We build horizontal boring mills and need a rotary table for their saddle, so that a heavy workpiece can be machined on several faces in one setting.
We have heavy and light machining, grinding, gear cutting, sheet metal, welding and paint; foundries, forges, moulders, heat treaters and standard-part dealers supply us.

1. Quantity: 20 tables a year.
2. The platen is 2,000 mm square, its top 600 ±0.5 mm above the saddle, to suit our spindle travel and loading station. The guards leave it a turning circle of 2,650 mm.
3. Fixtures need M24 threads in two rows 1,780 mm apart, at ±267 and ±534 mm from the middle, and a 120 H7 centre bore, 30 mm deep.
4. The saddle has eight M30 threads at ±372 and ±865 mm from the axis, in rows 2,130 mm apart, and two 32 mm dowels at ±622 mm, diagonally opposite in those rows. Fixed parts may cover 3,500 x 2,500 mm.
5. Workpieces weigh up to 18 t. The crane lifts a table of 10 t.
6. It turns endlessly both ways, at 2.5 rpm or more, and gives 8 kN m for contour milling at feed speed.
7. Locked, it holds 16 kN m without play. It must stay put if power or the oil pump fails.
8. It positions within 15 arcseconds. The top is parallel to the saddle face within 0.02 mm in 300.
9. Play in the drive can be reset from outside, on the machine.
10. The machine feeds one servo motor of its standard type: 40 N m at 2,000 rpm, 20 N m holding brake, spigot 114.3 mm, four M12 on a 200 mm circle, shaft 35 x 79 mm. It also supplies oil at 35 bar through ISO 7241-A quick couplings.
11. Coolant and chips fall on it all shift. They must stay out of bearings, drive and electrics.
12. Between the turning platen and fixed covers, keep the 25 mm finger gap of ISO 13854.

**Design reasoning**

## What the motor and the cut leave open

The motor sets the ratio. A speed of 2.5 rpm allows at most 2,000 / 2.5 = 800:1. A slow worm drive in boundary friction passes on about 38%, and I allow 1.5 kN m for bearing and seal drag. The least ratio is then (8,000 + 1,500) / (40 x 0.38) = 625:1. I take 720:1.

I design for 20 t (196 kN) and 8.83 kN m of cutting torque, some 10% above the brief.

## Holding still and turning are separate jobs

| Choice | Taken | Alternative | Why it loses |
|---|---|---|---|
| Drive | Worm and wheel, 240:1, after a 3:1 spur pair | Ring gear with two opposed pinions | 240 teeth on 20 give 12:1, so even at 90% efficiency a gearbox must add 22:1; taking out play needs a second motor or a preloaded gearbox |
| Lock | Disc clamp | Worm alone | 0.04 mm of play at the wheel's 722 mm radius is 0.07 mm at the platen's corner |
| Clamp force | Oil presses | Springs press, oil frees | Spring force falls as the faces wear; oil force does not |
| Bearing | Axial-radial roller bearing | Hydrostatic ring | At half of 35 bar, 196 kN needs 1,120 cm² of pads, and the platen sinks when the pump stops |
| Resetting play | Worm with two leads, moved endwise | Worm moved toward the wheel | The drive shaft would have to move sideways too, which changes the spur pair's centre distance |

## Fitting it under 600 mm

From the saddle up: bearing underside at 104, bearing 132, disc 2, turntable 152, platen 210. That makes 600 mm.

The clamp uses the room inside the bearing. The wheel hangs outside the bearing, and the worm passes beneath the turntable. A long shaft brings its drive out to the motor, which lies beside the base under a cover.

A square platen would swing 2,828 mm. Cutting 170 mm off each corner brings that to 2,599 mm. Its skin is 60 mm thick, but 92 mm under the work holes, which are drilled 57 mm deep.

## Worm, wheel and resetting play

The wheel has 240 teeth of module 6. Its pitch diameter is 1,440 / cos 4° = 1,443.5 mm. With drag included, the tooth force is 10,330 / 0.722 = 14.3 kN. Over 60 mm of face and module 6, that is 40 N/mm². Two taper roller bearings take it as thrust.

The worm's flanks differ by 0.38 mm in a lead of 18.9 mm, so each millimetre of endwise travel takes up 0.02 mm of play. Its bearings sit in a cartridge that screws draw in and jack screws stop, both reached from the left end. Ten millimetres of travel take up 0.2 mm. The pinion is 40 mm wide against the gear's 28, so the pair stays in full mesh throughout.

## A clamp that does not twist the table

A 2 mm steel disc is fast to the turntable. A ring piston in the base pinches it between a 1 mm reaction plate and a backing ring, both screwed to the base. Neither friction face has play in the direction of turning.

- Oil force: 2π x 408 x 32 mm x 3.5 N/mm² = 287 kN.
- Return springs take 10 kN, and bending plate and disc takes about 22 kN, leaving 255 kN.
- Torque at friction 0.1: 2 x 0.1 x 255 kN x 0.408 m = 20.8 kN m.

Released, the disc has 0.25 mm on each side. The piston travels 0.4 mm freely, then 0.5 mm while plate and disc bend.

## Keeping oil in and coolant out

Worm, wheel and main bearing share a 42 litre bath, 204 mm above the sole. A dam at 230 mm keeps the clamp's leak oil apart. Most of the base's top falls away at 15°, and the turntable's skirt overhangs the base ring by 12 mm, outside a lip seal. The sealed centre room holds an angle encoder that reads the table itself, so errors of the drive are corrected.

## Pieces for twenty tables a year

Foam patterns suit this number: they need no draft and no stored pattern.

| Pieces | Material | Process | What it asks of the shape |
|---|---|---|---|
| Base, turntable, platen, gear case | Cast iron GJL-300 | Foam-pattern casting, stress relief, machining | Open rooms, rounded corners, stock on machined faces |
| Worm wheel | Bronze CuSn12 | Turned ring, teeth milled on five axes, lapped in place | Teeth wrapped round the worm |
| Worm, gear, pinion | 31CrMoV9 | Turned; worm thread turned, gears hobbed; nitrided; worm flanks and all seats ground | Relief grooves at ground seats |
| Piston, backing ring | 42CrMo4 | Turned from rolled rings, nitrided, ground | Plain ring sections |
| Drive shaft | 42CrMo4 | Turned, gun drilled, ground | Relief grooves beside the ground seats |
| Disc, reaction plate | Spring steel | Laser cut from ground plate | Flat, one thickness |
| Return springs | Spring steel | Coiled | Closed ends |
| Cartridge, caps, post, bush, centre shaft, washer, bleed tube | C45 | Turned | Round, with drilled holes |
| Manifold, home dog | C45 | Milled | Square blocks |
| Motor plate | S355 | Plasma cut, ground, milled | Flat faces |
| Cover, panel, bracket, shim | DC01 sheet | Laser cut; bent or welded as needed | Simple bends |
| Roof ribs | S235 | Laser cut, welded | Flat |
| Window and zero plates | Stainless 304 | Laser cut; window plate also milled | Flat |

Bearings, motor, encoder, valve, switches, seals, couplings, sockets and fasteners are bought.

## Building from the clamp outward

1. Fit the base's plugs and couplings, then guide pins, bleed tube, sealed piston, reaction plate and springs.
2. Bolt in the main bearing, lay the disc on it, and bolt on the backing ring.
3. Fit the home switch, encoder post and encoder, and draw in their cables.
4. Screw the wheel to the turntable, clock it and dowel it. Lower both onto the bearing. Lap the wheel, lift it off, wash everything and refit.
5. Turn the worm into mesh from the left. Add drive shaft, gear case, gears and motor.
6. Bolt on the platen, clock it and dowel it. Fit the centre bush.
7. Fit valve and socket panel, wire, fill, bleed and slide the cover on.

## Check against the brief

| Need | Verdict |
|---|---|
| 20 a year | Processes chosen for it; not costed |
| Platen, height, swing | Platen and swing met: 2,000 mm square, 2,599 mm; height 600 mm nominal, its ±0.5 mm to be measured |
| Fixture and saddle interfaces | Met as given: M24 at ±267 and ±534 mm in rows 1,780 mm apart, bore 120 H7 x 30 mm; holes for M30 at ±372 and ±865 mm and for 32 mm dowels at ±622 mm, in rows 2,130 mm apart |
| Fixed parts | Met: 3,131 x 2,260 mm with couplings |
| 18 t workpiece | Designed for 20 t; bearing rating to be worked out by its maker for this load; deflection to be tested |
| Table under 10 t | Met by estimate: 8.75 t, plus about 40 kg of oil; to be weighed |
| Speed, endless turning | Met: 2.78 rpm |
| 8 kN m contouring | Calculated 10.9 - 1.5 = 9.4 kN m; efficiency to be tested |
| 16 kN m locked | Calculated 18.8 kN m at 32 bar, where the "clamped" switch closes, and 16.8 at 29 bar, the lowest at which it may open; friction to be tested |
| Stays put on failure | Contouring torque: met by the motor's brake, 8,000 / 720 = 11 N m against 20, even with frictionless gears. Locked torque: a check valve holds the oil; for how long, to be tested |
| 15 arcseconds; parallel top | To be tested, the top unloaded, as the trade measures it; the encoder is good to 2.5 arcseconds. 18 t shared evenly by the two hole rows lowers both alike, by up to 0.07 x 18 / 20 = 0.063 mm, so the workpiece stays level |
| Play reset outside | Met: 10 mm of cartridge travel, set from the left end, takes up 0.2 mm |
| Motor, oil supply | Met: 40 N m at 2,000 rpm, brake 20 N m, spigot 114.3 mm, four M12 on a 200 mm circle, shaft 35 x 79 mm; 35 bar through ISO 7241-A couplings |
| Coolant and chips | To be tested |
| 25 mm finger gap | Met: 30 mm over the roof, 26.7 over its screw heads, 28 under the skirt |

The design has these weak spots:

- The platen overhangs its bearing. A 20 t load standing only on the two hole rows may lower it by up to 0.07 mm, an estimate still to be tested. Heavy work belongs over the bearing.
- The clamp needs oil pressure to close. A check valve keeps the oil in when the pump stops, but once pressure is lost, only worm and brake hold, with their play. This stays open: the buyer has still to say how long the lock must last without the pump. If the pressure falls below 29 bar sooner, the clamp line behind the check valve needs an accumulator, which isn't in the model yet. The "clamped" switch is therefore ordered set to close at 32 bar and to open no lower than 29, where the clamp still holds 0.2 x (238 - 32) kN x 0.408 m = 16.8 kN m if the friction test confirms 0.1. A switch that fell back by 20% would open only at 25.6 bar, with 0.2 x (210 - 32) kN x 0.408 m = 14.5 kN m left. If it opens while the table is meant to be locked, the mill's control must stop the feed.
- The worm drive wastes most of its power. Full torque at full speed could put up to 8.4 x 0.62 = 5.2 kW into the drive as heat, so full torque is for feed speeds.
- Changing the main bearing means taking out the worm and lifting off platen, turntable and backing ring.

The feed stop is a rule still to be written into the mill's control, which reads the "clamped" signal from the table's control socket. I won't release a table for cutting until that rule has stopped the feed in a trial.

design.py (build123d, millimetres) builds the pieces and their assembly, and ends with product, the parts list, where each made piece names the folder of its shop programs. Its other words: bodies: what moves as one, the first standing still; joins: how the copies of a body hold; joints: a tree, each at 0 in the pose drawn; stops: copies that meet at the end of a range; couples: gears, screws, belts and cables; springs: their two ends; order: each copy with the way it comes from, and how far; show: about six seconds of the product at work; stands: false if it is held, hung or bolted down; mounted: what a wall, door or bench holds; part_of: the larger machine; carries: the load of its use; yearly: how many are made in a year; spec: the ratings, loads, sizes and flows of such a product; drives: what moves each axis; tools: tool points with their payload; harnesses: wires and cables with their ends, holds and runs, cut to length; fills: oil, gas, sand, potting or vacuum in a vessel, not drawn. Part 1 of 4:

FILE: design.py
"""Horizontal CNC rotary table with a 2,000 mm square platen: worm drive 720:1, hydraulic disc clamp."""

from math import acos, atan, atan2, cos, degrees, dist, hypot, pi, radians, sin, sqrt, tan, tau

from build123d import *


# ---------------------------------------------------------------- standard sizes
PITCH = {4: 0.7, 5: 0.8, 6: 1, 8: 1.25, 10: 1.5, 12: 1.75, 16: 2, 24: 3, 30: 3.5, 36: 4}  # ISO 261
CORE = {4: 3.3, 5: 4.2, 6: 5, 8: 6.8, 10: 8.5, 12: 10.2, 16: 14, 24: 21, 30: 26.5, 36: 32}
CLEAR = {4: 4.5, 5: 5.5, 6: 6.6, 8: 9, 10: 11, 12: 13.5, 16: 17.5, 24: 26, 30: 33}  # ISO 273
SINK = {4: 8, 5: 10, 6: 11, 8: 15, 10: 18, 12: 20, 16: 26, 24: 40, 30: 50}  # DIN 974
HEAD = {4: 7, 5: 8.5, 6: 10, 8: 13, 10: 16, 12: 18, 16: 24, 24: 36, 30: 45}  # ISO 4762
HEX_KEY = {4: 3, 5: 4, 6: 5, 8: 6, 10: 8, 12: 10, 16: 14, 24: 19, 30: 22}
# ISO 228 ports, and Rp of ISO 7-1 under the taper plugs: major diameter, pitch, tap drill, depth of thread
PIPE = {"G1/4": (13.16, 1.337, 11.8, 14), "G3/8": (16.66, 1.337, 15.25, 14), "G1/2": (20.96, 1.814, 19, 17)}
STUB = {"G1/4": 11, "G3/8": 11, "G1/2": 13}  # length of the male threads
PLUG_COLLAR, PLUG_TAPER = {"G1/4": (19, 5), "G1/2": (27, 5)}, 1 / 16  # ISO 1179: diameter and height; DIN 906
KEY = {35: (10, 8, 5, 3.3), 40: (12, 8, 5, 3.3)}  # DIN 6885 by shaft: width, height, depth in shaft and in hub
GROOVE = {2: (1.6, 2.8), 3: (2.4, 4.1), 4: (3.2, 5.4), 5.3: (4.3, 7.2)}  # O-ring grooves by cord: depth, width
GROOVE_R = 0.5  # at the floors of the clamp's two
GLAND = {12: (15, 16.7, 16, 22), 16: (19, 21.3, 19, 25)}  # EN 62444 by thread: flats, cap's diameter and shoulder, height
GLAND_PITCH, GLAND_STUB = 1.5, 8
SUNK = {d: d + 1 for d in SINK}  # depth of a counterbore
UP, DOWN, RIGHT, LEFT, BACK, FRONT = (0, 0, 1), (0, 0, -1), (1, 0, 0), (-1, 0, 0), (0, 1, 0), (0, -1, 0)
PILOT_PLAY = 0.04  # off the diameter of a pilot; the main bearing's two seats are turned to its measured sizes
CAP_PLAY = 0.1  # the same on a cap that only seals
RING_PLAY = 0.2  # the same under wheel and platen, which are centred by dial gauge, screwed tight, and only then reamed with the turntable
DOWEL_ROOM = 5  # under a dowel in its blind hole
DOWEL_GRIP = 0.015  # on the diameter of a pull dowel, m6
HOLE_PLAY = 0.5  # on the diameter, where a piece only passes through
SLIP = 0.02  # off the diameter of a shaft in its hub
# chamfers, off the radius and along the axis; a lead-in stands where a seal, bearing or pilot enters
SHARP, BREAK, EDGE, THREAD_START, LEAD_IN = (0, 0), (0.5, 0.5), (1, 1), (1.5, 1.5), (1, 3)
SEAL_LEAD_IN = (1.6, 6)  # 15 degrees, for the clamp's O-rings
RELIEF, RELIEF_W = 0.5, 3  # undercut at a ground shoulder
CENTRE_HOLE = 10  # mouth of a 60 degree centre
DRILL_POINT, LONG_DRILL_POINT = 140, 118

# ---------------------------------------------------------------- platen
TOP_Z = 600
PLATEN, PLATEN_T, CORNER, PLATEN_CHAMFER = 2000, 210, 170, 5
PLATEN_Z = TOP_Z - PLATEN_T
PLATEN_SKIN, PLATEN_WALL, PLATEN_RIB, PLATEN_RIBS = 60, 42, 32, 12
PLATEN_RINGS = [(0, 235), (465, 510), (840, 880)]  # ring ribs, from radius to radius
WORK_HOLE, WORK_HOLE_DEPTH, WORK_PITCH, WORK_ROW_Y = 24, 48, 267, 890
WORK_STRIP_Y, WORK_STRIP_T = 820, 92  # the skin is thicker under the rows
WORK_HOLES = [(k * WORK_PITCH, s * WORK_ROW_Y, PLATEN_T) for k in (-2, -1, 1, 2) for s in (-1, 1)]
PLATEN_EYES = [(k * WORK_PITCH, s * WORK_ROW_Y, PLATEN_T) for k in (-3, 3) for s in (-1, 1)]
EYE, EYE_DEPTH, EYE_MOUTH = 36, 60, 42
PLATEN_TAPS, PLATEN_TAP_CHAMFER = [(WORK_HOLES, WORK_HOLE, WORK_HOLE_DEPTH), (PLATEN_EYES, EYE, EYE_DEPTH)], 3
# Hole circles are (radius, count, first angle).
PLATEN_BOLTS, PLATEN_BOLT_SINK, PLATEN_BOLT_BOSS = (500, 6, 30), 55, 110
PLATEN_SCREWS, PLATEN_SCREW_SINK, PLATEN_SCREW_BOSS = (450, 4, 45), 48, 90
PLATEN_DOWELS, PLATEN_DOWEL, PLATEN_DOWEL_MOUTH, PLATEN_DOWEL_BOSS = (375, 4, 0), (25, 100), 32, 80
SPIGOT_D, SPIGOT_H = 400, 15  # centres it on the turntable
SPIGOT_SEAL = (436, 4)  # O-ring that keeps coolant from the encoder: mean diameter, cord
CAST_R = 10  # corners of cored rooms

# ---------------------------------------------------------------- centre bush and angle encoder
BUSH_D, BUSH_FLANGE_T, BUSH_SCREWS = 280, 30, (125, 6, 0)
BUSH_PILOT_D, BUSH_H, BUSH_SEAL_Z = 220, 70, -42
CENTRE_BORE, CENTRE_DEPTH = 120, 30  # H7, centres fixtures
CENTRE_CAP_T, CENTRE_CAP_PILOT_L, CENTRE_CAP_SEAL_Z, CENTRE_CAP_SCREWS = 15, 9, -5.5, (51, 4, 45)
CENTRE_CAP_Z = TOP_Z - CENTRE_DEPTH - CENTRE_CAP_T
BUSH_ROOM_D, BUSH_FLOOR_T = 82, 10
BUSH_FLOOR_Z = TOP_Z - BUSH_H + BUSH_FLOOR_T
ENCODER_D, ENCODER_H, ENCODER_FLANGE_T, ENCODER_SCREWS = 110, 55, 8, (62.5, 4, 75)
ENCODER_BORE, ENCODER_HUB_D, ENCODER_OUTLET = 20, 30, (85, 0, 14)
COLLAR_D, COLLAR_T, COLLAR_SCREWS, CENTRE_THREAD_L = 46, 15, (17, 4, 45), 14
CENTRE_PILOT_D, CENTRE_PILOT_L, CENTRE_PLAY = 16, 11, 0.01  # the encoder's shaft is piloted in the bush's floor
SHIM_T = 2  # on the collar, ground at assembly until the encoder's stator coupling stands free
ENCODER_Z = TOP_Z - BUSH_H - SHIM_T - COLLAR_T - ENCODER_H
POST_D, POST_BORE, POST_FLOOR, POST_PILOT, POST_SCREWS = 145, 100, 80, (40, 5), (36, 4, 45)
POST_CLIP_Z = 335  # a clip keeps the cable from the turning bore; post and clip lift out through the bush's seat
CENTRE_ROOM_R = 150

# ---------------------------------------------------------------- base, outside
BASE_LEFT, BASE_RIGHT, BASE_Y = -990, 1100, 1000
FLANGE_Y, FLANGE_T = 1130, 65
RING_R, RING_TOP = 880, 340
CONE_Z, CONE_ANGLE = 290, 15  # the top falls away from the ring
SHOULDER_R, NECK_R, FLANGE_R = 8, 10, 3
MOUNT_Y = (BASE_Y + FLANGE_Y) / 2
MOUNT_HOLES = [(s * x, t * MOUNT_Y) for x in (372, 865) for s in (-1, 1) for t in (-1, 1)]
MOUNT_BOLT, MOUNT_SINK = 30, 30
MOUNT_DOWELS, MOUNT_DOWEL_D = [(s * 622, s * MOUNT_Y) for s in (-1, 1)], 32
EYE_X, EYE_Z = 795, 135
NICHE_W, NICHE_BACK_W, NICHE_Y, NICHE_Z, NICHE_BACK_Z, NICHE_R = 264, 246, -884, 158, 174, 14
WINDOW_Z, WINDOW_PLATE, WINDOW_PLATE_R = 228, (216, 88), 6
WINDOW_SCREWS = [(s * 92, t * 30) for s in (-1, 1) for t in (-1, 1)]
# The plate seats metal to metal; its O-ring, squeezed by 0.6, bows it by 0.03 between the screws
WINDOW_T, WINDOW_SEAL, WINDOW_SEAL_R, WINDOW_CORD = 8, (170, 72), 23, 3
WINDOW, WINDOW_R, OPENING_Z = (156, 42), 16, 237  # the opening before the home switch, its sill 12 above the oil
BARREL_R, BARREL_X, SCALLOP_D = 110, -600, 228  # worm housing and the channel before its cap
RAMP_Z, RAMP_BLEND_R = 140, 250  # a ramp rises from the front right corner, blended into the cone
PLATEAU_Y = 0  # here it reaches the height of the worm's barrel
END_FLANGE_T = 20  # the right end rises to the gear case's outline, so that coolant runs off along iron and not along their joint

# ---------------------------------------------------------------- main bearing, clamp, turntable
BEARING_BORE, BEARING_D, BEARING_H, BEARING_WASHER_D, BEARING_RACE_D = 950, 1200, 132, 1130, 1030
BEARING_Z, BEARING_STEP, BEARING_RING_H = 104, 46, 40
BEARING_OUTER, BEARING_INNER, BEARING_SCREW, BEARING_THREAD = (580, 60, 3), (495, 60, 0), 16, 32
SEAT_Z = BEARING_Z + BEARING_STEP
DECK_Z = 200
POST_H = ENCODER_Z - DECK_Z
# The clamp lies inside the bearing. From below: piston, reaction plate (fast to the base), disc (fast to the turntable), backing ring.
DISC_Z = BEARING_Z + BEARING_H
DISC_T, REACTION_T, DISC_GAP = 2, 1, 0.25  # the gap is on both sides of the disc
HUB_Z = DISC_Z + DISC_T
STAND_R, STAND_Z = (270, 346), DISC_Z - DISC_GAP - REACTION_T  # the base's raised ring under reaction plate and backing ring
CYLINDER_R, CYLINDER_W, CYLINDER_Z = 408, 32, 163  # ring cylinder of 820 cm2
STROKE, STEM_L, STEM_PLAY, PISTON_SEAL_Z, PISTON_CORD, SEAL_STRETCH = 0.4, 36, 0.15, -22, 5.3, 0.02
PAD_R, PISTON_R, PISTON_FLANGE_T = (386, 430), 350, 26
VENT_POCKET, VENT_SLOT = (14, 14), (8, 2)  # under the piston, opposite the feed: the highest place of the oil space
BLEED_TUBE, BLEED_SEAT_L, BLEED_GRIP = (6, 8, 26), 12, 0.03  # it stands up into that pocket: bore, outside, length
RETURN_SPRINGS = (366, 18, 10)
SPRING_D, SPRING_WIRE, SPRING_COILS, SPRING_FREE, SPRING_POCKET, SPRING_HOLE_D = 16, 3, 5, 39, (17, 20), 18
GUIDE_ANGLES, GUIDE_PIN, GUIDE_HOLE = (0, 160), (16, 50), 16.5  # they let the piston in one way only, and carry no torque
BACKING_H, BACKING_LIP, BACKING_SCREWS = 50, (8, 9), (320, 24, 7.5)
PISTON_EYES, BACKING_EYES = (RETURN_SPRINGS[0], 3, 20), (BACKING_SCREWS[0], 3, 0)  # for lifting
LIP_PLAY = 0.4  # off the diameter of the backing ring's lip
BACKING_Z, BACKING_FACE_Z = STAND_Z + REACTION_T, HUB_Z + DISC_GAP
SPRING_Z = DECK_Z + PISTON_FLANGE_T - SPRING_POCKET[1]
SPRING_L = BACKING_FACE_Z - SPRING_Z
SKIRT_R, SKIRT_Z = 905, 328
SKIRT_GAP, WEB_Z = 4, 350
HUB_R, HUB_PILOT_L, HUB_RELIEF, HUB_SINK, BOLT_RING_R, BOLT_RING_Z = (460, 582), 14, 3, 72, 345, 315
TURNTABLE_RIBS, TURNTABLE_RIB, TURNTABLE_RIB_Z = 12, 36, 288
RIM_SEAL_R, RIM_SEAL_W, RIM_SEAL_DEPTH, RIM_SEAL_PRELOAD = 862, 10, 6, 1
ZERO_PLATE, ZERO_T, ZERO_Z, ZERO_SCREW_X, ZERO_FLAT, ZERO_LINE = (56, 24), 2, 343, 17, 3, (20, 0.45)
INDEX_LINE, INDEX_Z, INDEX_DEPTH = (24, 1.2), 314, 0.5  # on the base's ring, under the zero line
DOG, DOG_TIP_R, DOG_Z, DOG_SCREW_X, DOG_FLAT = (50, 20), 736, 245, 15, 2  # it passes 4 over the worm

# ---------------------------------------------------------------- worm drive
MODULE, WHEEL_TEETH, LEAD_ANGLE, PRESSURE_ANGLE = 6, 240, 4, 20  # normal module; one start, right hand
WHEEL_D = MODULE * WHEEL_TEETH / cos(radians(LEAD_ANGLE))
WORM_D, WORM_Y, WORM_Z = 86, 765, 190
LEAD = pi * WHEEL_D / WHEEL_TEETH
LEAD_STEP = 0.38  # the two flanks' leads differ by this: the thread thickens toward the cartridge
WHEEL_W, WHEEL_BORE, WHEEL_PILOT_L = 60, 1320, 20
THROAT_R, WHEEL_BACKLASH = 80, 0.04  # it is set after lapping, at the tightest place of a full turn
WHEEL_FLANK_PAST, WHEEL_ROOT_GAP = 0.9, 2  # the wheel's flanks and roots run so far past the worm's tip
WHEEL_SCREWS, WHEEL_DOWELS, WHEEL_DOWEL = (684, 24, 7.5), (684, 2, 45), (12, 60)
WHEEL_EYES = (WHEEL_SCREWS[0], 3, 0)  # for lifting
WHEEL_SEAT_Z = WORM_Z + WHEEL_W / 2
CARRIER_R = (647, 705)  # the turntable's ring that carries the wheel
# The bell inside that ring and the sealed centre room breathe by two vents: the bath rises over the bearing, and isn't sucked over the dam.
CARRIER_VENTS, CARRIER_VENT_Z, CARRIER_VENT_D = (15, 195), 280, 20  # through ring and hub, between screws and ribs, above the worm's splash
DOG_H = DOG_TIP_R - CARRIER_R[1] + DOG_FLAT
THREAD_L, WORM_BODY_D = 160, 70
WORM_TIP_D, WORM_ROOT_D = WORM_D + 2 * MODULE, WORM_D - 2.5 * MODULE
FLANK_SLOPE = tan(radians(PRESSURE_ANGLE)) / cos(radians(LEAD_ANGLE))  # in the axial plane
TAPER = (60, 95, 23, 17.5)  # bearing 32012: bore, outside, width, width of the cup
TAPER_X = (-403, -265)  # outer faces of the pair, set back to back
WORM_NUT = (55, 2, 75, 22)  # locknut: thread, pitch, outside, width
WORM_ENDS = (-428, 260)
# the worm's shank, drawn into the drive shaft by a screw: the joint holds 600 N m, twice the motor's peak
SHANK_D, SHANK_X, SHANK_TAPER, SHANK_GRIP = 42, 200, 1 / 10, 0.03
DRAW_SCREW, DRAW_SEAT_X, DRAW_THREAD_L, DRAW_CENTRE = 12, 290, 30, 16  # it is tightened through the hollow shaft
CARTRIDGE_D, CARTRIDGE_FLANGE_D, CARTRIDGE_FLANGE_T, CARTRIDGE_MOUTH, CARTRIDGE_BORE = 125, 210, 25, 97, 86
CARTRIDGE_SEAL_X, MESH_X = -585, (-260, 240)
# Backlash is set from outside, the bath full: slacken the jack screws, draw the flange in by its six screws, lock the jacks.
CARTRIDGE_SCREWS, CARTRIDGE_JACKS, JACK_SCREW = (84, 6, 30), (84, 6, 0), (16, 50)
CARTRIDGE_GAP = 12  # under the flange; each millimetre less, down to 2, takes up 0.02 of backlash
CARTRIDGE_X = BARREL_X - CARTRIDGE_GAP - CARTRIDGE_FLANGE_T
CARTRIDGE_L = MESH_X[0] - CARTRIDGE_X
CAP_D, CAP_T, CAP_PILOT_L, CAP_SCREWS = 130, 12, 14, (57, 6, 30)
SHAFT_D, SHAFT_BORE, SHAFT_CENTRE, SHAFT_END_D, SHAFT_ENDS, SHAFT_KEY_X, SHAFT_KEY_L = 66, 20, 23, 40, (204, 1188), 1150, 45
BALL, BALL_SPLIT, BALLS_X = (60, 95, 18), 71.2, (275, 1035)  # bearings 6012; they slide in the line-bored tunnel
CIRCLIP = (57, 68, 2)  # DIN 471 for 60: groove, outside, thickness
CIRCLIPS_X = (BALLS_X[0] - CIRCLIP[2], BALLS_X[1] + BALL[2])
TUNNEL_D = BALL[1]
SHAFT_SEAL, SEAL_LAND_X, GEAR_X = (55, 72, 8), 1060, 1123
GEAR_NUT = (35, 1.5, 52, 9)  # locknut KMK7
SPUR_MODULE, GEAR_TEETH, PINION_TEETH, SPUR_BACKLASH = 3, 72, 24, 0.08
GEAR_W, GEAR_L, PINION_W, PINION_L, GEAR_HUB_D = 28, 55, 40, 71, 56  # the gear moves along the pinion as backlash is set
GEAR_HOLES, GEAR_HOLE_D = (66, 6, 30), 40  # they lessen its inertia
END_WASHER = (13, 50, 5)
MOTOR_Y = WORM_Y - SPUR_MODULE * (GEAR_TEETH + PINION_TEETH) / 2
RATIO = WHEEL_TEETH * GEAR_TEETH // PINION_TEETH
# servo 180 flange
MOTOR_W, MOTOR_FLANGE_T, MOTOR_L, MOTOR_CAP, MOTOR_SPIGOT, MOTOR_SCREWS = 180, 20, 440, (130, 60), (114.3, 3.2), (100, 4, 45)
MOTOR_SHAFT, MOTOR_SHOULDER, MOTOR_KEY_L, MOTOR_KEY_Z, MOTOR_STUB, MOTOR_TAP = (35, 79), (42, 9), 56, 45, 100, 28
MOTOR_POWER, MOTOR_SIGNAL = (120, 385), (95, 470)  # its sockets: off the axis, behind the flange
# At feed speed the mesh runs in boundary friction, 0.1: the wheel then gets 10.9 kN m, of which bearing and rim seal take 1.5 under full load.
MOTOR_NM, MOTOR_PEAK_NM, MOTOR_BRAKE_NM, MOTOR_RPM, EFFICIENCY = 40, 110, 20, 2000, 0.38

# ---------------------------------------------------------------- base, inside
WELL_R, WELL_Z = (468, 566), 100
DAM_R, DAM_Z, CURB_R, CURB_Z = 445, 230, 640, 186  # the dam parts the clamp's leak oil from the bath; the curb centres the bearing
TROUGH_R, TROUGH_Z, LEDGE_Z, ROOM_R, SWEEP_R = 760, 125, 212, 845, 741
BASE_SKIN, BASE_WALL, BASE_RIB, BASE_RIBS = 36, 45, 30, 8
BASE_RINGS = [(280, 320), (565, 615), (750, 795)]  # ring walls
OILWAY_Z, PRESSURE_Y, RETURN_Y, COUPLER_L = 85, 0, -170, 66
CLAMP_Y, BLEED_Y, OILWAY_D, RISER_D = -60, 60, 14, 8  # feed and bleed meet the cylinder at the two ends of a diameter
DRAIN_Y, DRAIN_Z = -335, 31
DRAIN_X = -615
LEAK_X, WELL_DRAIN_X, FRONT_PLUG_Z = 179, 255, 91
LEAK_R = (366, 437)  # leak oil leaves the deck on both sides of the cylinder
CROSS_X, CROSS_Z = -177, 141  # the drilling that lets the bath into the bearing's well
WELL_DRAIN_Y, CROSS_Y = -450, -500
BAR, BAR_Z = 22, WELL_Z - BASE_SKIN  # cast bars round the drillings: metal to each side, underside
BREATHER_ANGLE, BREATHER_Z = 234, 308
OIL_OVER_RACE = 14  # the main bearing's upper rollers stand so deep in the bath, and still 7 deep when the sight glass runs empty
OIL_Z = SEAT_Z + BEARING_RING_H + OIL_OVER_RACE
FILLER_X, FILLER_Z = 40, 230  # it runs over before the dam does
SPOT_FACES, SPOT_DEPTH = ((0, OIL_Z, 40), (FILLER_X, FILLER_Z, 30)), 4  # under the seals of sight glass and filler: x, z, diameter
ENCODER_WAY, ENCODER_GLAND_D, CHUTE_D, CHUTE_PAST = (110, 60), 16, 16, 4  # its cable's duct falls at 45 degrees from this place on the deck, then runs level
HOME_WAY, SENSOR_GLAND_D = (RETURN_Y, LEDGE_Z + 13), 12  # y and z; it stays inside a cast bar, so that the gland shuts the oil room

# ---------------------------------------------------------------- home switch
SWITCH_D, SWITCH_L, SWITCH_GAP, SWITCH_NUT_T = 12, 45, 2, 6  # M12 x 1
BRACKET_Y, BRACKET_W, BRACKET_H, BRACKET_FOOT, BRACKET_T, BRACKET_SLOT = -762, 70, 48, 36, 3, 24
BRACKET_SCREWS = [(s * 24, -24) for s in (-1, 1)]
SENSOR_CABLE, ENCODER_CABLE, CONTROL_CABLE, BUNDLE = 4.7, 6.8, 7.9, 9.8
CLIP_T, CLIP_W, CLIP_ARM = 0.8, 10, 12
LEDGE_CLIP_R, LEDGE_CLIP_ANGLES = 820, (277, 298, 319, 340)

# ---------------------------------------------------------------- gear case and cover
CASE_T, COVER_L = 45, 930
COVER_X = BASE_RIGHT + CASE_T
COVER_Y, COVER_RIDGE_Y, COVER_Z, COVER_EAVE_Z = -500, 0, 40, 290
FINGER_GAP = 30  # the platen's corners sweep over the roof and its screws
COVER_TOP_Z = PLATEN_Z - FINGER_GAP
COVER_T, COVER_BACK_R = 2, 50
COVER_PLAY = 2  # the level roof lies on the gear case's tongue; slope, walls and floor clear it by this
TONGUE_L, CASE_WEB, CASE_RIM = 35, 20, 20
CASE_ROOF = 24  # the cover's screws end blind in it, so that no coolant follows them in
BOX_Y, BOX_H, BOX_L, BOX_WALL, BOX_R, BOX_ROOM_R = (520, 915), 290, 100, 30, 20, 60  # the gears' box
BOX_SEAL, MOTOR_PLATE_T = 7, 29
CASE_SPIGOT, SPIGOT_LEAD_IN, FACE_SEAL_D = (110, 30), (109, 4), 133
CASE_PORT_X, CASE_PORTS_Z, CASE_WAY_D = 1129, (84, 150, 270), 16  # drain, sight glass, filler
CASE_SCREWS = [(-440, 90), (-440, 165), (-260, 90), (-260, 185), (-65, 270), (130, 90), (130, 270), (480, 90), (480, 270)]  # y, z
CASE_BACK_SCREW, CASE_DOWEL, SMALL_DOWEL = (936, 110), (-350, 130), (10, 40)
JOINT_INSET, JOINT_CORD = 10, 4  # an O-ring runs round the joint with the base, outside every opening and screw
CASE_EYE = (1127, 400)  # x, y of the tapped hole for lifting, over the centre of mass
CASE_WINDOW, CASE_GLAND_HOLE = ((-205, 60), (90, 135)), 40
PLATE_SCREWS = [(y, WORM_Z + s * z) for y, z in ((542, 123), (660, 134), (776, 134), (893, 123)) for s in (-1, 1)] + [(531, WORM_Z), (904, WORM_Z)]
PLATE_DOWELS = [(572, WORM_Z + 128), (863, WORM_Z - 128)]
PLATE_X = BASE_RIGHT + BOX_L
MOTOR_X = PLATE_X + MOTOR_PLATE_T
WEB_X = BASE_RIGHT + CASE_WEB
COVER_SCREWS_X, COVER_SCREWS_Y, COVER_SLOT_L = 12, range(35, 911, 175), 10  # x from the cover's edge; the slots lie across
COVER_SEAL_W, COVER_SEAL_T, COVER_SEAL_ANGLE, COVER_SEAL_GAP = 12, 4.8, 10, 3  # foam wedge in a rebate round the tongue's tip, thin edge first
ROOF_RIB, ROOF_RIBS_X = (6, 40), (1400, 1630, 1860)  # flat bars from wall to wall: a man's step of 1 kN gives them 135 MPa
FLOOR_RIB, FLOOR_RIBS_X, FLOOR_RIB_Y = 25, (1250, 1520, 1790), (-480, 980)
COVER_EYES = [(1660, 40), (1660, 460)]  # for eye bolts, on both sides of the centre of mass
WELD_NUT, WELD_NUT_PILOT = (8, 14, 6.5), (10.5, 0.9)  # DIN 929: thread, flats, height; its hole and the pilot's height
COVER_DRAIN, COVER_DRAIN_D = (270, 500), 40  # from the floor's front corner
PANEL_X, PANEL_L, PANEL_Z, PANEL_T, PANEL_FOOT, PANEL_LAP = COVER_X + TONGUE_L, 340, (85, 315), 3, 45, 20
PANEL_SCREWS, PANEL_NUTS = [(964, z) for z in (105, 200, 295)], [(1508, z) for z in (140, 260)]  # y, z and x, z
POWER_SOCKET, SIGNAL_SOCKETS = (1315, 190), [(1440, 265), (1255, 130), (1280, 265)]  # x, z
POWER_THREAD, SIGNAL_THREAD, SOCKET_BACK, SOCKET_FRONT, SOCKET_CUP = 40, 25, 22, 24, 14
POWER_PINS, POWER_PIN_R = (3.6, 3.6, 3.6, 3.6, 2, 2), 9  # M40 insert 4 + 2: U, V, W, earth, and the brake's pair
EARTH_STUDS, EARTH_STUD, EARTH_NUT_T, LUG_T, CLINCH_D = [(1430, 190), (1430, 140)], (6, 16), 5.2, 1, 8.75  # for supply and motor
LOCK_WASHER = (6.4, 11, 0.7)  # DIN 6798 A
PANEL_SEAL_W, PANEL_SEAL_T, PANEL_SEAL_MARGIN, PANEL_GAP = 8, 3, 2, 2  # foam strip round the hood's notch; the hood is drawn onto two standoffs
PANEL_Y = BASE_Y - COVER_T - PANEL_GAP
STANDOFF_L = PANEL_T + PANEL_GAP
PANEL_HOLES = [([POWER_SOCKET], POWER_THREAD + HOLE_PLAY), (SIGNAL_SOCKETS, SIGNAL_THREAD + HOLE_PLAY)]
PANEL_SEATS = [(PANEL_NUTS, CLINCH_D), (EARTH_STUDS, EARTH_STUD[0])]
NOTCH_L, NOTCH_Z = 340, (PANEL_Z[0] + PANEL_LAP, PANEL_Z[1] - PANEL_LAP)
RAIL, RAIL_L, RAIL_SCREW_X, TERMINALS, TERMINAL = (300, 200), 120, 50, 9, (5.2, 48, 40)
SENSOR_WEB_CLIPS, BUNDLE_WEB_CLIP = [(y, 232) for y in (-50, 60, 170)], (170, 176)  # y, z of the clips' screws
WEB_CLIPS = [*SENSOR_WEB_CLIPS, BUNDLE_WEB_CLIP]
RIM_CLIPS = [(y, 53) for y in (150, 295, 440)]  # on the tongue's tip, for the angle encoder's cable
PLATE_CLIPS_Y, PLATE_CLIPS_Z = (555, 700, 845), (84, 296)

# ---------------------------------------------------------------- clamp valve
MANIFOLD_L, MANIFOLD_Y, MANIFOLD_Z, MANIFOLD_WAY = 120, (-195, 25), (62, 122), 7
MANIFOLD_SCREWS, MANIFOLD_SINK = [(y, z) for y in (-140, -24) for z in (72, 110)], 16
PORT_SEAL_D, VALVE_X, BRANCH_X, SWITCHES_Y = 18, 1170, 1194, (CLAMP_Y, -105)
CROSS_WAY, CLAMP_WAY_L, BLIND_PORT_L = 10, 45, 12
# ISO 4401 size NG6, about the middle of the four ports
VALVE_SCREWS = [(21.5, -15.5), (-19, -16.25), (-19, 16.25), (21.5, 15.5)]
VALVE_PORTS = {"P": (0, 10.4), "T": (0, -10.4), "A": (8.8, 0), "B": (-8.8, 0)}
VALVE_BODY, VALVE_GRIP, COIL, VALVE_SOCKET, PRESSURE_SWITCH_L = (70, 46, 50), 42, (45, 70), (60, 62), 65


# ================================================================ helpers
def polar(r, angle):
    return r * cos(radians(angle)), r * sin(radians(angle))


def circle(pattern, z=0):
    """The points of a hole circle."""
    r, count, first = pattern
    return [(*polar(r, first + k * 360 / count), z) for k in range(count)]


def facing(point, way):
    """A place whose z points along way; its x is level."""
    across = (1, 0, 0) if way[0] == way[1] == 0 else (-way[1], way[0], 0)
    return Plane(point, across, way).location


def rightward(x, y=0, z=0):
    return facing((x, y, z), (1, 0, 0))


def leftward(x, y=0, z=0):
    return facing((x, y, z), (-1, 0, 0))


def forward(x, y, z):
    return facing((x, y, z), (0, -1, 0))


def backward(x, y, z):
    return facing((x, y, z), (0, 1, 0))


def on_worm(x, way=1):
    return facing((x, WORM_Y, WORM_Z), (way, 0, 0))


def section(points, plane=Plane.XZ):
    """A closed outline; a third number rounds that corner."""
    with BuildSketch(plane) as sketch:
        with BuildLine():
            Polyline(*[p[:2] for p in points], close=True)
        make_face()
        for u, v, r in [p for p in points if len(p) == 3]:
            fillet(sketch.vertices().sort_by_distance((u, v, 0))[0], r)
    return sketch.sketch


def ring(r0, r1, z0, z1, mode=Mode.ADD):
    revolve(section([(r0, z0), (r1, z0), (r1, z1), (r0, z1)]), Axis.Z, mode=mode)


def stepped(z0, *steps, edge=0):
    """The half section of a shaft that starts at z0: (diameter, up to z) in turn, both ends chamfered by edge."""
    points = []
    for d, z1 in steps:
        points += [(d / 2, z0), (d / 2, z1)]
        z0 = z1
    (ra, za), (rb, zb) = points[0], points[-1]
    if edge:
        points = [(ra - edge, za), (ra, za + edge), *points[1:-1], (rb, zb - edge), (rb - edge, zb)]
    return section([(0, za), *points, (0, zb)])


def profile(z0, *steps, bore=False):
    """The outline (radius, z) of a shaft or bore from z0 on. Each step: diameter, up to z, and the chamfers at its start and end, if any."""
    points, way = [], 1 if bore else -1
    for d, z1, *edges in steps:
        first, last = edges or (SHARP, SHARP)
        points += [(d / 2 + way * first[0], z0), (d / 2, z0 + first[1]), (d / 2, z1 - last[1]), (d / 2 + way * last[0], z1)]
        z0 = z1
    return list(dict.fromkeys(points))


def centre_hole(z, way, mouth=CENTRE_HOLE, bore=0):
    """A 60 degree centre that goes in that way from z: the inner outline from its mouth to the bore behind it."""
    return [(mouth / 2, z), (bore / 2, z + way * (mouth - bore) / 2 / tan(radians(30)))][::way]


def undercut(d, z, way, depth=RELIEF, width=RELIEF_W):
    """A groove in the diameter d that runs that way from z: face diameter, root diameter, from z, to z."""
    return d, d - 2 * depth, *sorted((z, z + way * width))


def o_ring_groove(d, z, cord):
    depth, width = GROOVE[cord]
    return undercut(d, z - width / 2, 1, depth, width)


def turned(outside, inside=(), grooves=()):
    """Revolves a piece between its outlines, and cuts its grooves."""
    axis = [(0, outside[k][1]) for k in (0, -1)]
    revolve(section([*outside, *reversed(inside or axis)]), Axis.Z)
    for d, root, z0, z1 in grooves:
        ring(d / 2, root / 2, z0, z1, Mode.SUBTRACT)


def block(xs, ys, zs, mode=Mode.ADD):
    with Locations((min(xs), min(ys), min(zs))):
        Box(*(abs(b - a) for a, b in (xs, ys, zs)), align=Align.MIN, mode=mode)


def drill(places, *steps):
    """A stepped hole down from each place: (diameter, depth) from the mouth inward."""
    cutter = Solid.revolve(stepped(0, *((d, -depth) for d, depth in steps)).face(), 360, Axis.Z)
    with Locations(*places):
        add(cutter, mode=Mode.SUBTRACT)


def drill_point(places, d, depth, angle=DRILL_POINT):
    with Locations(*places), Locations((0, 0, -depth)):
        Cone(0, d / 2, d / 2 / tan(radians(angle / 2)), align=(Align.CENTER, Align.CENTER, Align.MAX), mode=Mode.SUBTRACT)


def tap(places, d, depth):
    drill(places, (d, depth), (CORE[d], depth + 3 * PITCH[d]))


def counterbore(places, d, through, sink=None):
    drill(places, (SINK[d], sink or SUNK[d]), (CLEAR[d], through))


def lead_in(places, d):
    with Locations(*places):
        Cone(d / 2, d / 2 + LEAD_IN[0], LEAD_IN[1], align=(Align.CENTER, Align.CENTER, Align.MAX), mode=Mode.SUBTRACT)


def port(places, size, *passage):
    d, pitch, core, depth = PIPE[size]
    drill(places, (d, depth), (core, depth + round(3 * pitch)), *passage)


def cut_holes(table):
    """Cuts a piece's hole table: each row gives the places and sizes of like holes."""
    for kind, rows in table.items():
        for row in rows:
            {"tapped": tap, "counterbored": counterbore, "lead_ins": lead_in, "ports": port}.get(kind, drill)(*row)


def seal_groove(r, z, cord):
    """An O-ring's groove in the round face of radius r, which looks outward."""
    depth, width = GROOVE[cord]
    floor, low, high = r - depth, z - width / 2, z + width / 2
    revolve(section([(r, low), (floor, low, GROOVE_R), (floor, high, GROOVE_R), (r, high)]), Axis.Z, mode=Mode.SUBTRACT)


def key_seat(d, z, length):
    width, _, depth, _ = KEY[d]
    with BuildSketch(Plane.YZ.offset(d / 2 - depth)) as seat:
        with Locations((0, z)):
            SlotOverall(length, width, rotation=90)
    extrude(seat.sketch, amount=depth, mode=Mode.SUBTRACT)


def keyway(d, length):
    width, _, _, depth = KEY[d]
    block((0, d / 2 + depth), (-width / 2, width / 2), (0, length), Mode.SUBTRACT)


def hexagon(flats, z0, z1, mode=Mode.ADD):
    with BuildSketch(Plane.XY.offset(z0)) as outline:
        RegularPolygon(flats / 2, 6, major_radius=False)
    extrude(outline.sketch, amount=z1 - z0, mode=mode)


def gear_section(module, teeth, backlash, past):
    """The section of an involute spur gear, a tooth on +x; its tips reach so far past the blank."""
    r = module * teeth / 2
    base = r * cos(radians(PRESSURE_ANGLE))
    tip, root = r + module + past, r - 1.25 * module
    foot = max(root, base)

    def half(q):
        roll = [tan(a) - a for a in (acos(base / r), acos(base / max(q, base)))]
        return degrees(pi / teeth / 2 - backlash / 2 / r + roll[0] - roll[1])

    edges = []
    for k in range(teeth):
        a, b = k * 360 / teeth, (k + 1) * 360 / teeth
        for side in (-1, 1):
            edges.append(Edge.make_three_point_arc(*[polar(q, a + side * half(q)) for q in (foot, r, tip)]))
            if foot > root:
                edges.append(Edge.make_line(*[polar(q, a + side * half(q)) for q in (root, foot)]))
        edges.append(Edge.make_three_point_arc(*[polar(tip, a + side * half(tip)) for side in (-1, 0, 1)]))
        edges.append(Edge.make_three_point_arc(*[polar(root, c) for c in (a + half(root), (a + b) / 2, b - half(root))]))
    return Face(Wire(edges))


def cone_z(r):
    return CONE_Z - (r - RING_R) * tan(radians(CONE_ANGLE))


def ramp_z(y):
    return RAMP_Z + (WORM_Z + BARREL_R - RAMP_Z) * (y + BASE_Y) / (PLATEAU_Y + BASE_Y)


def on_circle(offset, r=CYLINDER_R):
    """How far from the centre line a drilling at this offset passes under the ring cylinder, or under another circle."""
    return sqrt(r**2 - offset**2)


def cover_corners(inset=0, play=0):
    """The cover's section in y and z, set in by inset, and by play more everywhere but under the level roof."""
    slope, side = (COVER_TOP_Z - COVER_EAVE_Z) / (COVER_RIDGE_Y - COVER_Y), inset + play
    front, back, floor, top = COVER_Y + side, BASE_Y - side, COVER_Z + side, COVER_TOP_Z - inset
    ridge = COVER_RIDGE_Y + inset * tan(atan(slope) / 2) + play / sin(atan(slope))
    r = max(2 * COVER_T - inset, 1) if inset < CASE_RIM else CAST_R
    return [(front, floor), (back, floor), (back, top, COVER_BACK_R - inset + play), (ridge, top, r), (front, top - slope * (ridge - front), r)]


def cover_outline(inset=0, play=0):
    return section(cover_corners(inset, play), Plane.XY)


def joint_corners(grow=0):
    """The line of the O-ring between base and gear case, grown outward."""
    return [(y, z, COVER_BACK_R - JOINT_INSET + grow) for y, z, *_ in cover_corners(JOINT_INSET - grow)]


def joint_outline(grow=0):
    return section(joint_corners(grow), Plane.XY)


def window_seal_outline(grow=0):
    x, y = (size / 2 + grow for size in WINDOW_SEAL)
    return section(oblong((-x, -y), (x, y), WINDOW_SEAL_R + grow), Plane.XY)


def face_groove(outline, cord):
    """An O-ring's groove along the outline, in the underside at z 0."""
    depth, width = GROOVE[cord]
    extrude(outline(width / 2) - outline(-width / 2), amount=depth, dir=UP, mode=Mode.SUBTRACT)


def bay_corners():
    """The gear case's dry bay, before the gears' box; its roof is thicker under the lifting point."""
    (front, floor), _, (_, top, _), *roof = cover_corners(CASE_ROOF, CASE_RIM - CASE_ROOF)
    corners = [(front, floor), (BOX_Y[0], floor), (BOX_Y[0], top - CASE_RIM), (CASE_EYE[1] - CASE_RIM, top - CASE_RIM), (CASE_EYE[1] - 2 * CASE_RIM, top)]
    return [*[(*p, CAST_R) for p in corners], *roof]


def oblong(low, high, r):
    return [(*low, r), (high[0], low[1], r), (*high, r), (low[0], high[1], r)]


def box_corners(grow):
    """The outline of the gears' room, grown outward."""
    wall = BOX_WALL - grow
    return oblong((BOX_Y[0] + wall, WORM_Z - BOX_H / 2 + wall), (BOX_Y[1] - wall, WORM_Z + BOX_H / 2 - wall), BOX_ROOM_R + grow if wall else BOX_R)


def box_outline(grow, z=0):
    return section(box_corners(grow), Plane.XY.offset(z))


def angle_section(leg_u, leg_v, t, plane):
    """Sheet bent square at an inside radius of one thickness, its heel at the origin."""
    return section([(0, 0, 2 * t), (leg_u, 0), (leg_u, t), (t, t, t), (t, leg_v), (0, leg_v)], plane)


BREATHER_AT = facing((*polar(RING_R, BREATHER_ANGLE), BREATHER_Z), (*polar(1, BREATHER_ANGLE), 0))
EYES = [facing((s * EYE_X, t * BASE_Y, EYE_Z), (0, t, 0)) for s in (-1, 1) for t in (-1, 1)]
COUPLERS = [leftward(BASE_LEFT, y, OILWAY_Z) for y in (PRESSURE_Y, RETURN_Y)]
BLEED_AT = leftward(BASE_LEFT, BLEED_Y, OILWAY_Z)
VENT = (-on_circle(BLEED_Y), BLEED_Y)
GLASS_AT, FILLER_AT = (backward(x, BASE_Y - SPOT_DEPTH, z) for x, z, _ in SPOT_FACES)
CHUTE_AT, CHUTE_L = facing((*ENCODER_WAY, DECK_Z), (-1, 0, 1)), (DECK_Z - OILWAY_Z) / sin(radians(45))
GUIDE_POINTS = [polar(RETURN_SPRINGS[0], a) for a in GUIDE_ANGLES]
# the turntable's screws leave out the places of the platen's bolts
HUB_POINTS = [p[:2] for p in circle(BEARING_INNER) if all(dist(p, bolt) > SINK[BEARING_SCREW] for bolt in circle(PLATEN_BOLTS))]
ROOF_SCREWS = [Pos(COVER_X + COVER_SCREWS_X, y, COVER_TOP_Z) for y in COVER_SCREWS_Y]
BONDING_SCREWS = [backward(x, BASE_Y, z) for x, z in PANEL_NUTS]
WINDOW_AT, OPENING_AT = (forward(0, NICHE_Y, z) for z in (WINDOW_Z, OPENING_Z))
ZERO_AT = forward(0, ZERO_FLAT - SKIRT_R, ZERO_Z)
DOG_AT = forward(0, DOG_FLAT - CARRIER_R[1], DOG_Z)
# flats for the zero plate and the home dog: place on the turntable, size, half the screws' spacing
TURNTABLE_FLATS = [(Pos(0, 0, -PLATEN_Z) * place, (3 * w, h + 1), x) for place, (w, h), x in ((ZERO_AT, ZERO_PLATE, ZERO_SCREW_X), (DOG_AT, DOG, DOG_SCREW_X))]
PRESSURE_SWITCHES = [rightward(BASE_RIGHT + MANIFOLD_L, y, OILWAY_Z) for y in SWITCHES_Y]
MANIFOLD_PLUGS = [forward(VALVE_X, MANIFOLD_Y[0], OILWAY_Z), forward(BRANCH_X, MANIFOLD_Y[0], OILWAY_Z), backward(VALVE_X, MANIFOLD_Y[1], OILWAY_Z)]
LEDGE_CLIPS = [Rot(0, 0, a) * Pos(LEDGE_CLIP_R - CLIP_ARM, 0, LEDGE_Z) for a in LEDGE_CLIP_ANGLES]
POST_CLIP = rightward(POST_D / 2, 0, POST_CLIP_Z)
ENCODER_CLIPS = [POST_CLIP, *[rightward(PANEL_X, *p) * Rot(0, 0, 90) for p in RIM_CLIPS],
                 *[rightward(MOTOR_X, y, PLATE_CLIPS_Z[0]) * Rot(0, 0, -90) for y in PLATE_CLIPS_Y]]
CONTROL_CLIPS = [rightward(MOTOR_X, y, PLATE_CLIPS_Z[1]) * Rot(0, 0, 90) for y in PLATE_CLIPS_Y]
BUNDLE_CLIP = rightward(WEB_X, *BUNDLE_WEB_CLIP) * Rot(0, 0, 90)
SENSOR_CLIPS = [*LEDGE_CLIPS, *[rightward(WEB_X, *p) * Rot(0, 0, -90) for p in SENSOR_WEB_CLIPS]]
CLIPS = [POST_CLIP, *SENSOR_CLIPS, *ENCODER_CLIPS[1:], *CONTROL_CLIPS, BUNDLE_CLIP]
RAIL_AT = rightward(WEB_X, *RAIL) * Rot(0, 0, 90)


# ================================================================ base
def worm_housing(sweep_r=SWEEP_R):
    """The barrel round the worm."""
    with BuildPart() as housing:
        with Locations(on_worm(BARREL_X)):
            Cylinder(BARREL_R, BASE_RIGHT - BARREL_X, align=(Align.CENTER, Align.CENTER, Align.MIN))
        block((BARREL_X, BASE_RIGHT), (WORM_Y - BARREL_R, WORM_Y + BARREL_R), (FLANGE_T, WORM_Z))
        ring(0, sweep_r, 0, RING_TOP, Mode.SUBTRACT)
    return housing.part


def plateau(foot_y, inset=0):
    """The raised top between ring and gear case, from this place on the ramp to the barrel."""
    top = [(WORM_Y, ramp_z(PLATEAU_Y) - inset), *[(y, ramp_z(y) - inset) for y in dict.fromkeys((PLATEAU_Y, foot_y))]]
    with BuildPart() as raised:
        extrude(section([(foot_y, FLANGE_T), (WORM_Y, FLANGE_T), *top], Plane.YZ), amount=BASE_RIGHT)
        ring(0, ROOM_R + 2 * inset, 0, RING_TOP, Mode.SUBTRACT)
    return raised.part


def ramp():
    """The front right quarter of the top, where cone and ramp meet in a shallow valley."""
    far = 3 * RING_R
    with BuildPart() as quarter:
        revolve(section([(0, cone_z(far)), (far, cone_z(far)), (0, cone_z(0))], Plane.YZ), Axis.Z)
        extrude(section([(-far, cone_z(far)), (far, cone_z(far)), (far, ramp_z(far)), (-far, ramp_z(-far))], Plane.YZ), amount=2 * far, both=True)
        fillet(quarter.edges().filter_by(GeomType.ELLIPSE), RAMP_BLEND_R)
        block((SWEEP_R, BASE_RIGHT), (-BASE_Y, PLATEAU_Y), (0, RING_TOP), Mode.INTERSECT)
    return quarter.part


def base_rooms():
    """The cored rooms under the deck, between ring walls, ribs and the bars that carry the drillings."""
    far, r = 2 * RING_R, CAST_R
    clamp_wall, well_wall, trough_wall = (sum(pair) / 2 for pair in BASE_RINGS)
    ceiling = [(0, 0), (0, DECK_Z - BASE_SKIN), (clamp_wall, DECK_Z - BASE_SKIN), (clamp_wall, CYLINDER_Z - BASE_SKIN), (WELL_R[0] - BASE_SKIN, CYLINDER_Z - BASE_SKIN, r),
               (WELL_R[0] - BASE_SKIN, WELL_Z - BASE_SKIN), (well_wall, WELL_Z - BASE_SKIN), (well_wall, TROUGH_Z - BASE_SKIN),
               (trough_wall, TROUGH_Z - BASE_SKIN), (trough_wall, LEDGE_Z - BASE_SKIN), (ROOM_R + BASE_SKIN, LEDGE_Z - BASE_SKIN, r),
               (ROOM_R + BASE_SKIN, cone_z(ROOM_R + BASE_SKIN) - BASE_SKIN, r), (far, cone_z(far) - BASE_SKIN), (far, 0)]
    with BuildPart() as rooms:
        revolve(section(ceiling), Axis.Z)
        add(plateau(-BASE_Y, BASE_SKIN))
        with BuildSketch() as cells:
            with Locations(((BASE_LEFT + BASE_RIGHT) / 2, 0)):
                Rectangle(BASE_RIGHT - BASE_LEFT - 2 * BASE_WALL, 2 * (BASE_Y - BASE_WALL))
            for inner, outer in reversed(BASE_RINGS):
                Circle(outer, mode=Mode.SUBTRACT)
                Circle(inner)
            with PolarLocations(clamp_wall, BASE_RIBS):
                Rectangle(far, BASE_RIB, align=(Align.MIN, Align.CENTER), mode=Mode.SUBTRACT)
            fillet(cells.vertices().filter_by(lambda v: v.center().length > clamp_wall), r / 2)
        extrude(amount=RING_TOP, mode=Mode.INTERSECT)
        up, low = (BAR_Z, RING_TOP), (BAR_Z, CYLINDER_Z - BASE_SKIN)
        for y in (PRESSURE_Y, RETURN_Y):
            block((BASE_LEFT, BASE_RIGHT), (y - BAR, y + BAR), up, Mode.SUBTRACT)
        block((BASE_LEFT, -clamp_wall), (PRESSURE_Y, BLEED_Y + BAR), low, Mode.SUBTRACT)
        block((ENCODER_WAY[0], clamp_wall), (PRESSURE_Y, ENCODER_WAY[1] + BAR), up, Mode.SUBTRACT)
        block((clamp_wall, BASE_RIGHT), (CLAMP_Y - BAR, ENCODER_WAY[1] + BAR), low, Mode.SUBTRACT)
        block((LEAK_X - BAR, WELL_DRAIN_X + BAR), (-BASE_Y, -on_circle(LEAK_X, clamp_wall)), low, Mode.SUBTRACT)
        block((CROSS_X - BAR, CROSS_X + BAR), (-BASE_Y, CROSS_Y), up, Mode.SUBTRACT)
        block((BASE_LEFT, DRAIN_X + BAR), (DRAIN_Y - BAR, DRAIN_Y + BAR), (0, RING_TOP), Mode.SUBTRACT)
        block((CROSS_X, LEAK_X), (-BASE_Y, -TROUGH_R), (NICHE_Z - BASE_SKIN, RING_TOP), Mode.SUBTRACT)
        block((-BAR, FILLER_X + BAR), (TROUGH_R, BASE_Y), (TROUGH_Z, RING_TOP), Mode.SUBTRACT)
        with Locations(*EYES):
            Cylinder(EYE + CAST_R, EYE_DEPTH + BASE_SKIN, align=(Align.CENTER, Align.CENTER, Align.MAX), mode=Mode.SUBTRACT)
        with Locations(on_worm(0)):
            add(Solid.revolve(stepped(BASE_LEFT, (SCALLOP_D + 2 * BASE_SKIN, BARREL_X + BASE_SKIN), (2 * BARREL_R + 10, MESH_X[0]), (TUNNEL_D + 2 * BASE_SKIN, BASE_RIGHT)).face(), 360, Axis.Z), mode=Mode.SUBTRACT)
    return rooms.part

def oil_room():
    """The half section of the base's top, from the axis outward: encoder deck, stand, ring cylinder, dam, bearing well, seat and curb, trough, ledge."""
    inner, outer = CYLINDER_R - CYLINDER_W / 2, CYLINDER_R + CYLINDER_W / 2
    return [(0, DECK_Z), (STAND_R[0], DECK_Z), (STAND_R[0], STAND_Z), (STAND_R[1], STAND_Z), (STAND_R[1], DECK_Z),
            (inner - EDGE[0], DECK_Z), (inner, DECK_Z - EDGE[1]), (inner, CYLINDER_Z), (outer, CYLINDER_Z), (outer, DECK_Z - SEAL_LEAD_IN[1]), (outer + SEAL_LEAD_IN[0], DECK_Z),
            (DAM_R, DECK_Z), (DAM_R, DAM_Z), (WELL_R[0], DAM_Z), (WELL_R[0], WELL_Z), (WELL_R[1], WELL_Z), (WELL_R[1], SEAT_Z),
            (BEARING_D / 2, SEAT_Z), (BEARING_D / 2, CURB_Z - 6), (BEARING_D / 2 + 3, CURB_Z), (CURB_R, CURB_Z), (CURB_R, TROUGH_Z, CAST_R), (TROUGH_R, TROUGH_Z, CAST_R),
            (TROUGH_R, LEDGE_Z), (ROOM_R, LEDGE_Z, 3), (ROOM_R, RING_TOP)]


def base_body():
    """The base before it is bored and drilled."""
    far = 2 * RING_R
    with BuildPart() as body:
        # conical top and ring, cut square: the walls show the cone as arches
        revolve(section([(0, 0), (far, 0), (far, cone_z(far)), (RING_R, CONE_Z, NECK_R), (RING_R, RING_TOP), (0, RING_TOP)]), Axis.Z)
        block((BASE_LEFT, BASE_RIGHT), (-BASE_Y, BASE_Y), (0, RING_TOP), Mode.INTERSECT)
        add(ramp())

        # niche before the home window; its rim and the arches are rounded
        mouths = [section([(-w / 2, z, NICHE_R), (w / 2, z, NICHE_R), (w / 2, RING_TOP), (-w / 2, RING_TOP)], Plane.XZ.offset(-y))
                  for w, y, z in ((NICHE_W, -BASE_Y, NICHE_Z), (NICHE_BACK_W, NICHE_Y, NICHE_BACK_Z))]
        loft(mouths, ruled=True, mode=Mode.SUBTRACT)
        front = body.faces().sort_by(Axis.Y)[0].edges().filter_by(lambda e: e.center().Z > EYE_Z)
        arches = body.faces().filter_by(GeomType.CONE).edges().filter_by(lambda e: e.geom_type not in (GeomType.LINE, GeomType.CIRCLE))
        fillet(front + (arches - front).filter_by(lambda e: e.center().X < SWEEP_R and abs(e.center().Y - NICHE_Y) > 3), SHOULDER_R)
        extrude(section([(-FLANGE_Y, 0), (FLANGE_Y, 0), (FLANGE_Y, FLANGE_T, FLANGE_R), (-FLANGE_Y, FLANGE_T, FLANGE_R)], Plane.YZ.offset(BASE_LEFT)), amount=BASE_RIGHT - BASE_LEFT)

        revolve(section([(0, RING_TOP), *oil_room()]), Axis.Z, mode=Mode.SUBTRACT)
        add([worm_housing(), plateau(PLATEAU_Y)])

        # end flange for the gear case, with a cove along its foot
        flange_x = BASE_RIGHT - END_FLANGE_T
        extrude(rightward(flange_x) * cover_outline(), amount=END_FLANGE_T)
        foot = body.edges().filter_by(lambda e: all(abs(v.X - flange_x) < 0.01 and FLANGE_T < v.Z < ramp_z(min(v.Y, PLATEAU_Y)) + 1 and v.Y < RING_R for v in e.vertices()))
        fillet(foot, CAST_R)
        with BuildSketch(Plane(OPENING_AT)):
            RectangleRounded(*WINDOW, WINDOW_R)
        extrude(amount=NICHE_Y + ROOM_R - CAST_R, mode=Mode.SUBTRACT)
        add(base_rooms(), mode=Mode.SUBTRACT)
    return body.part
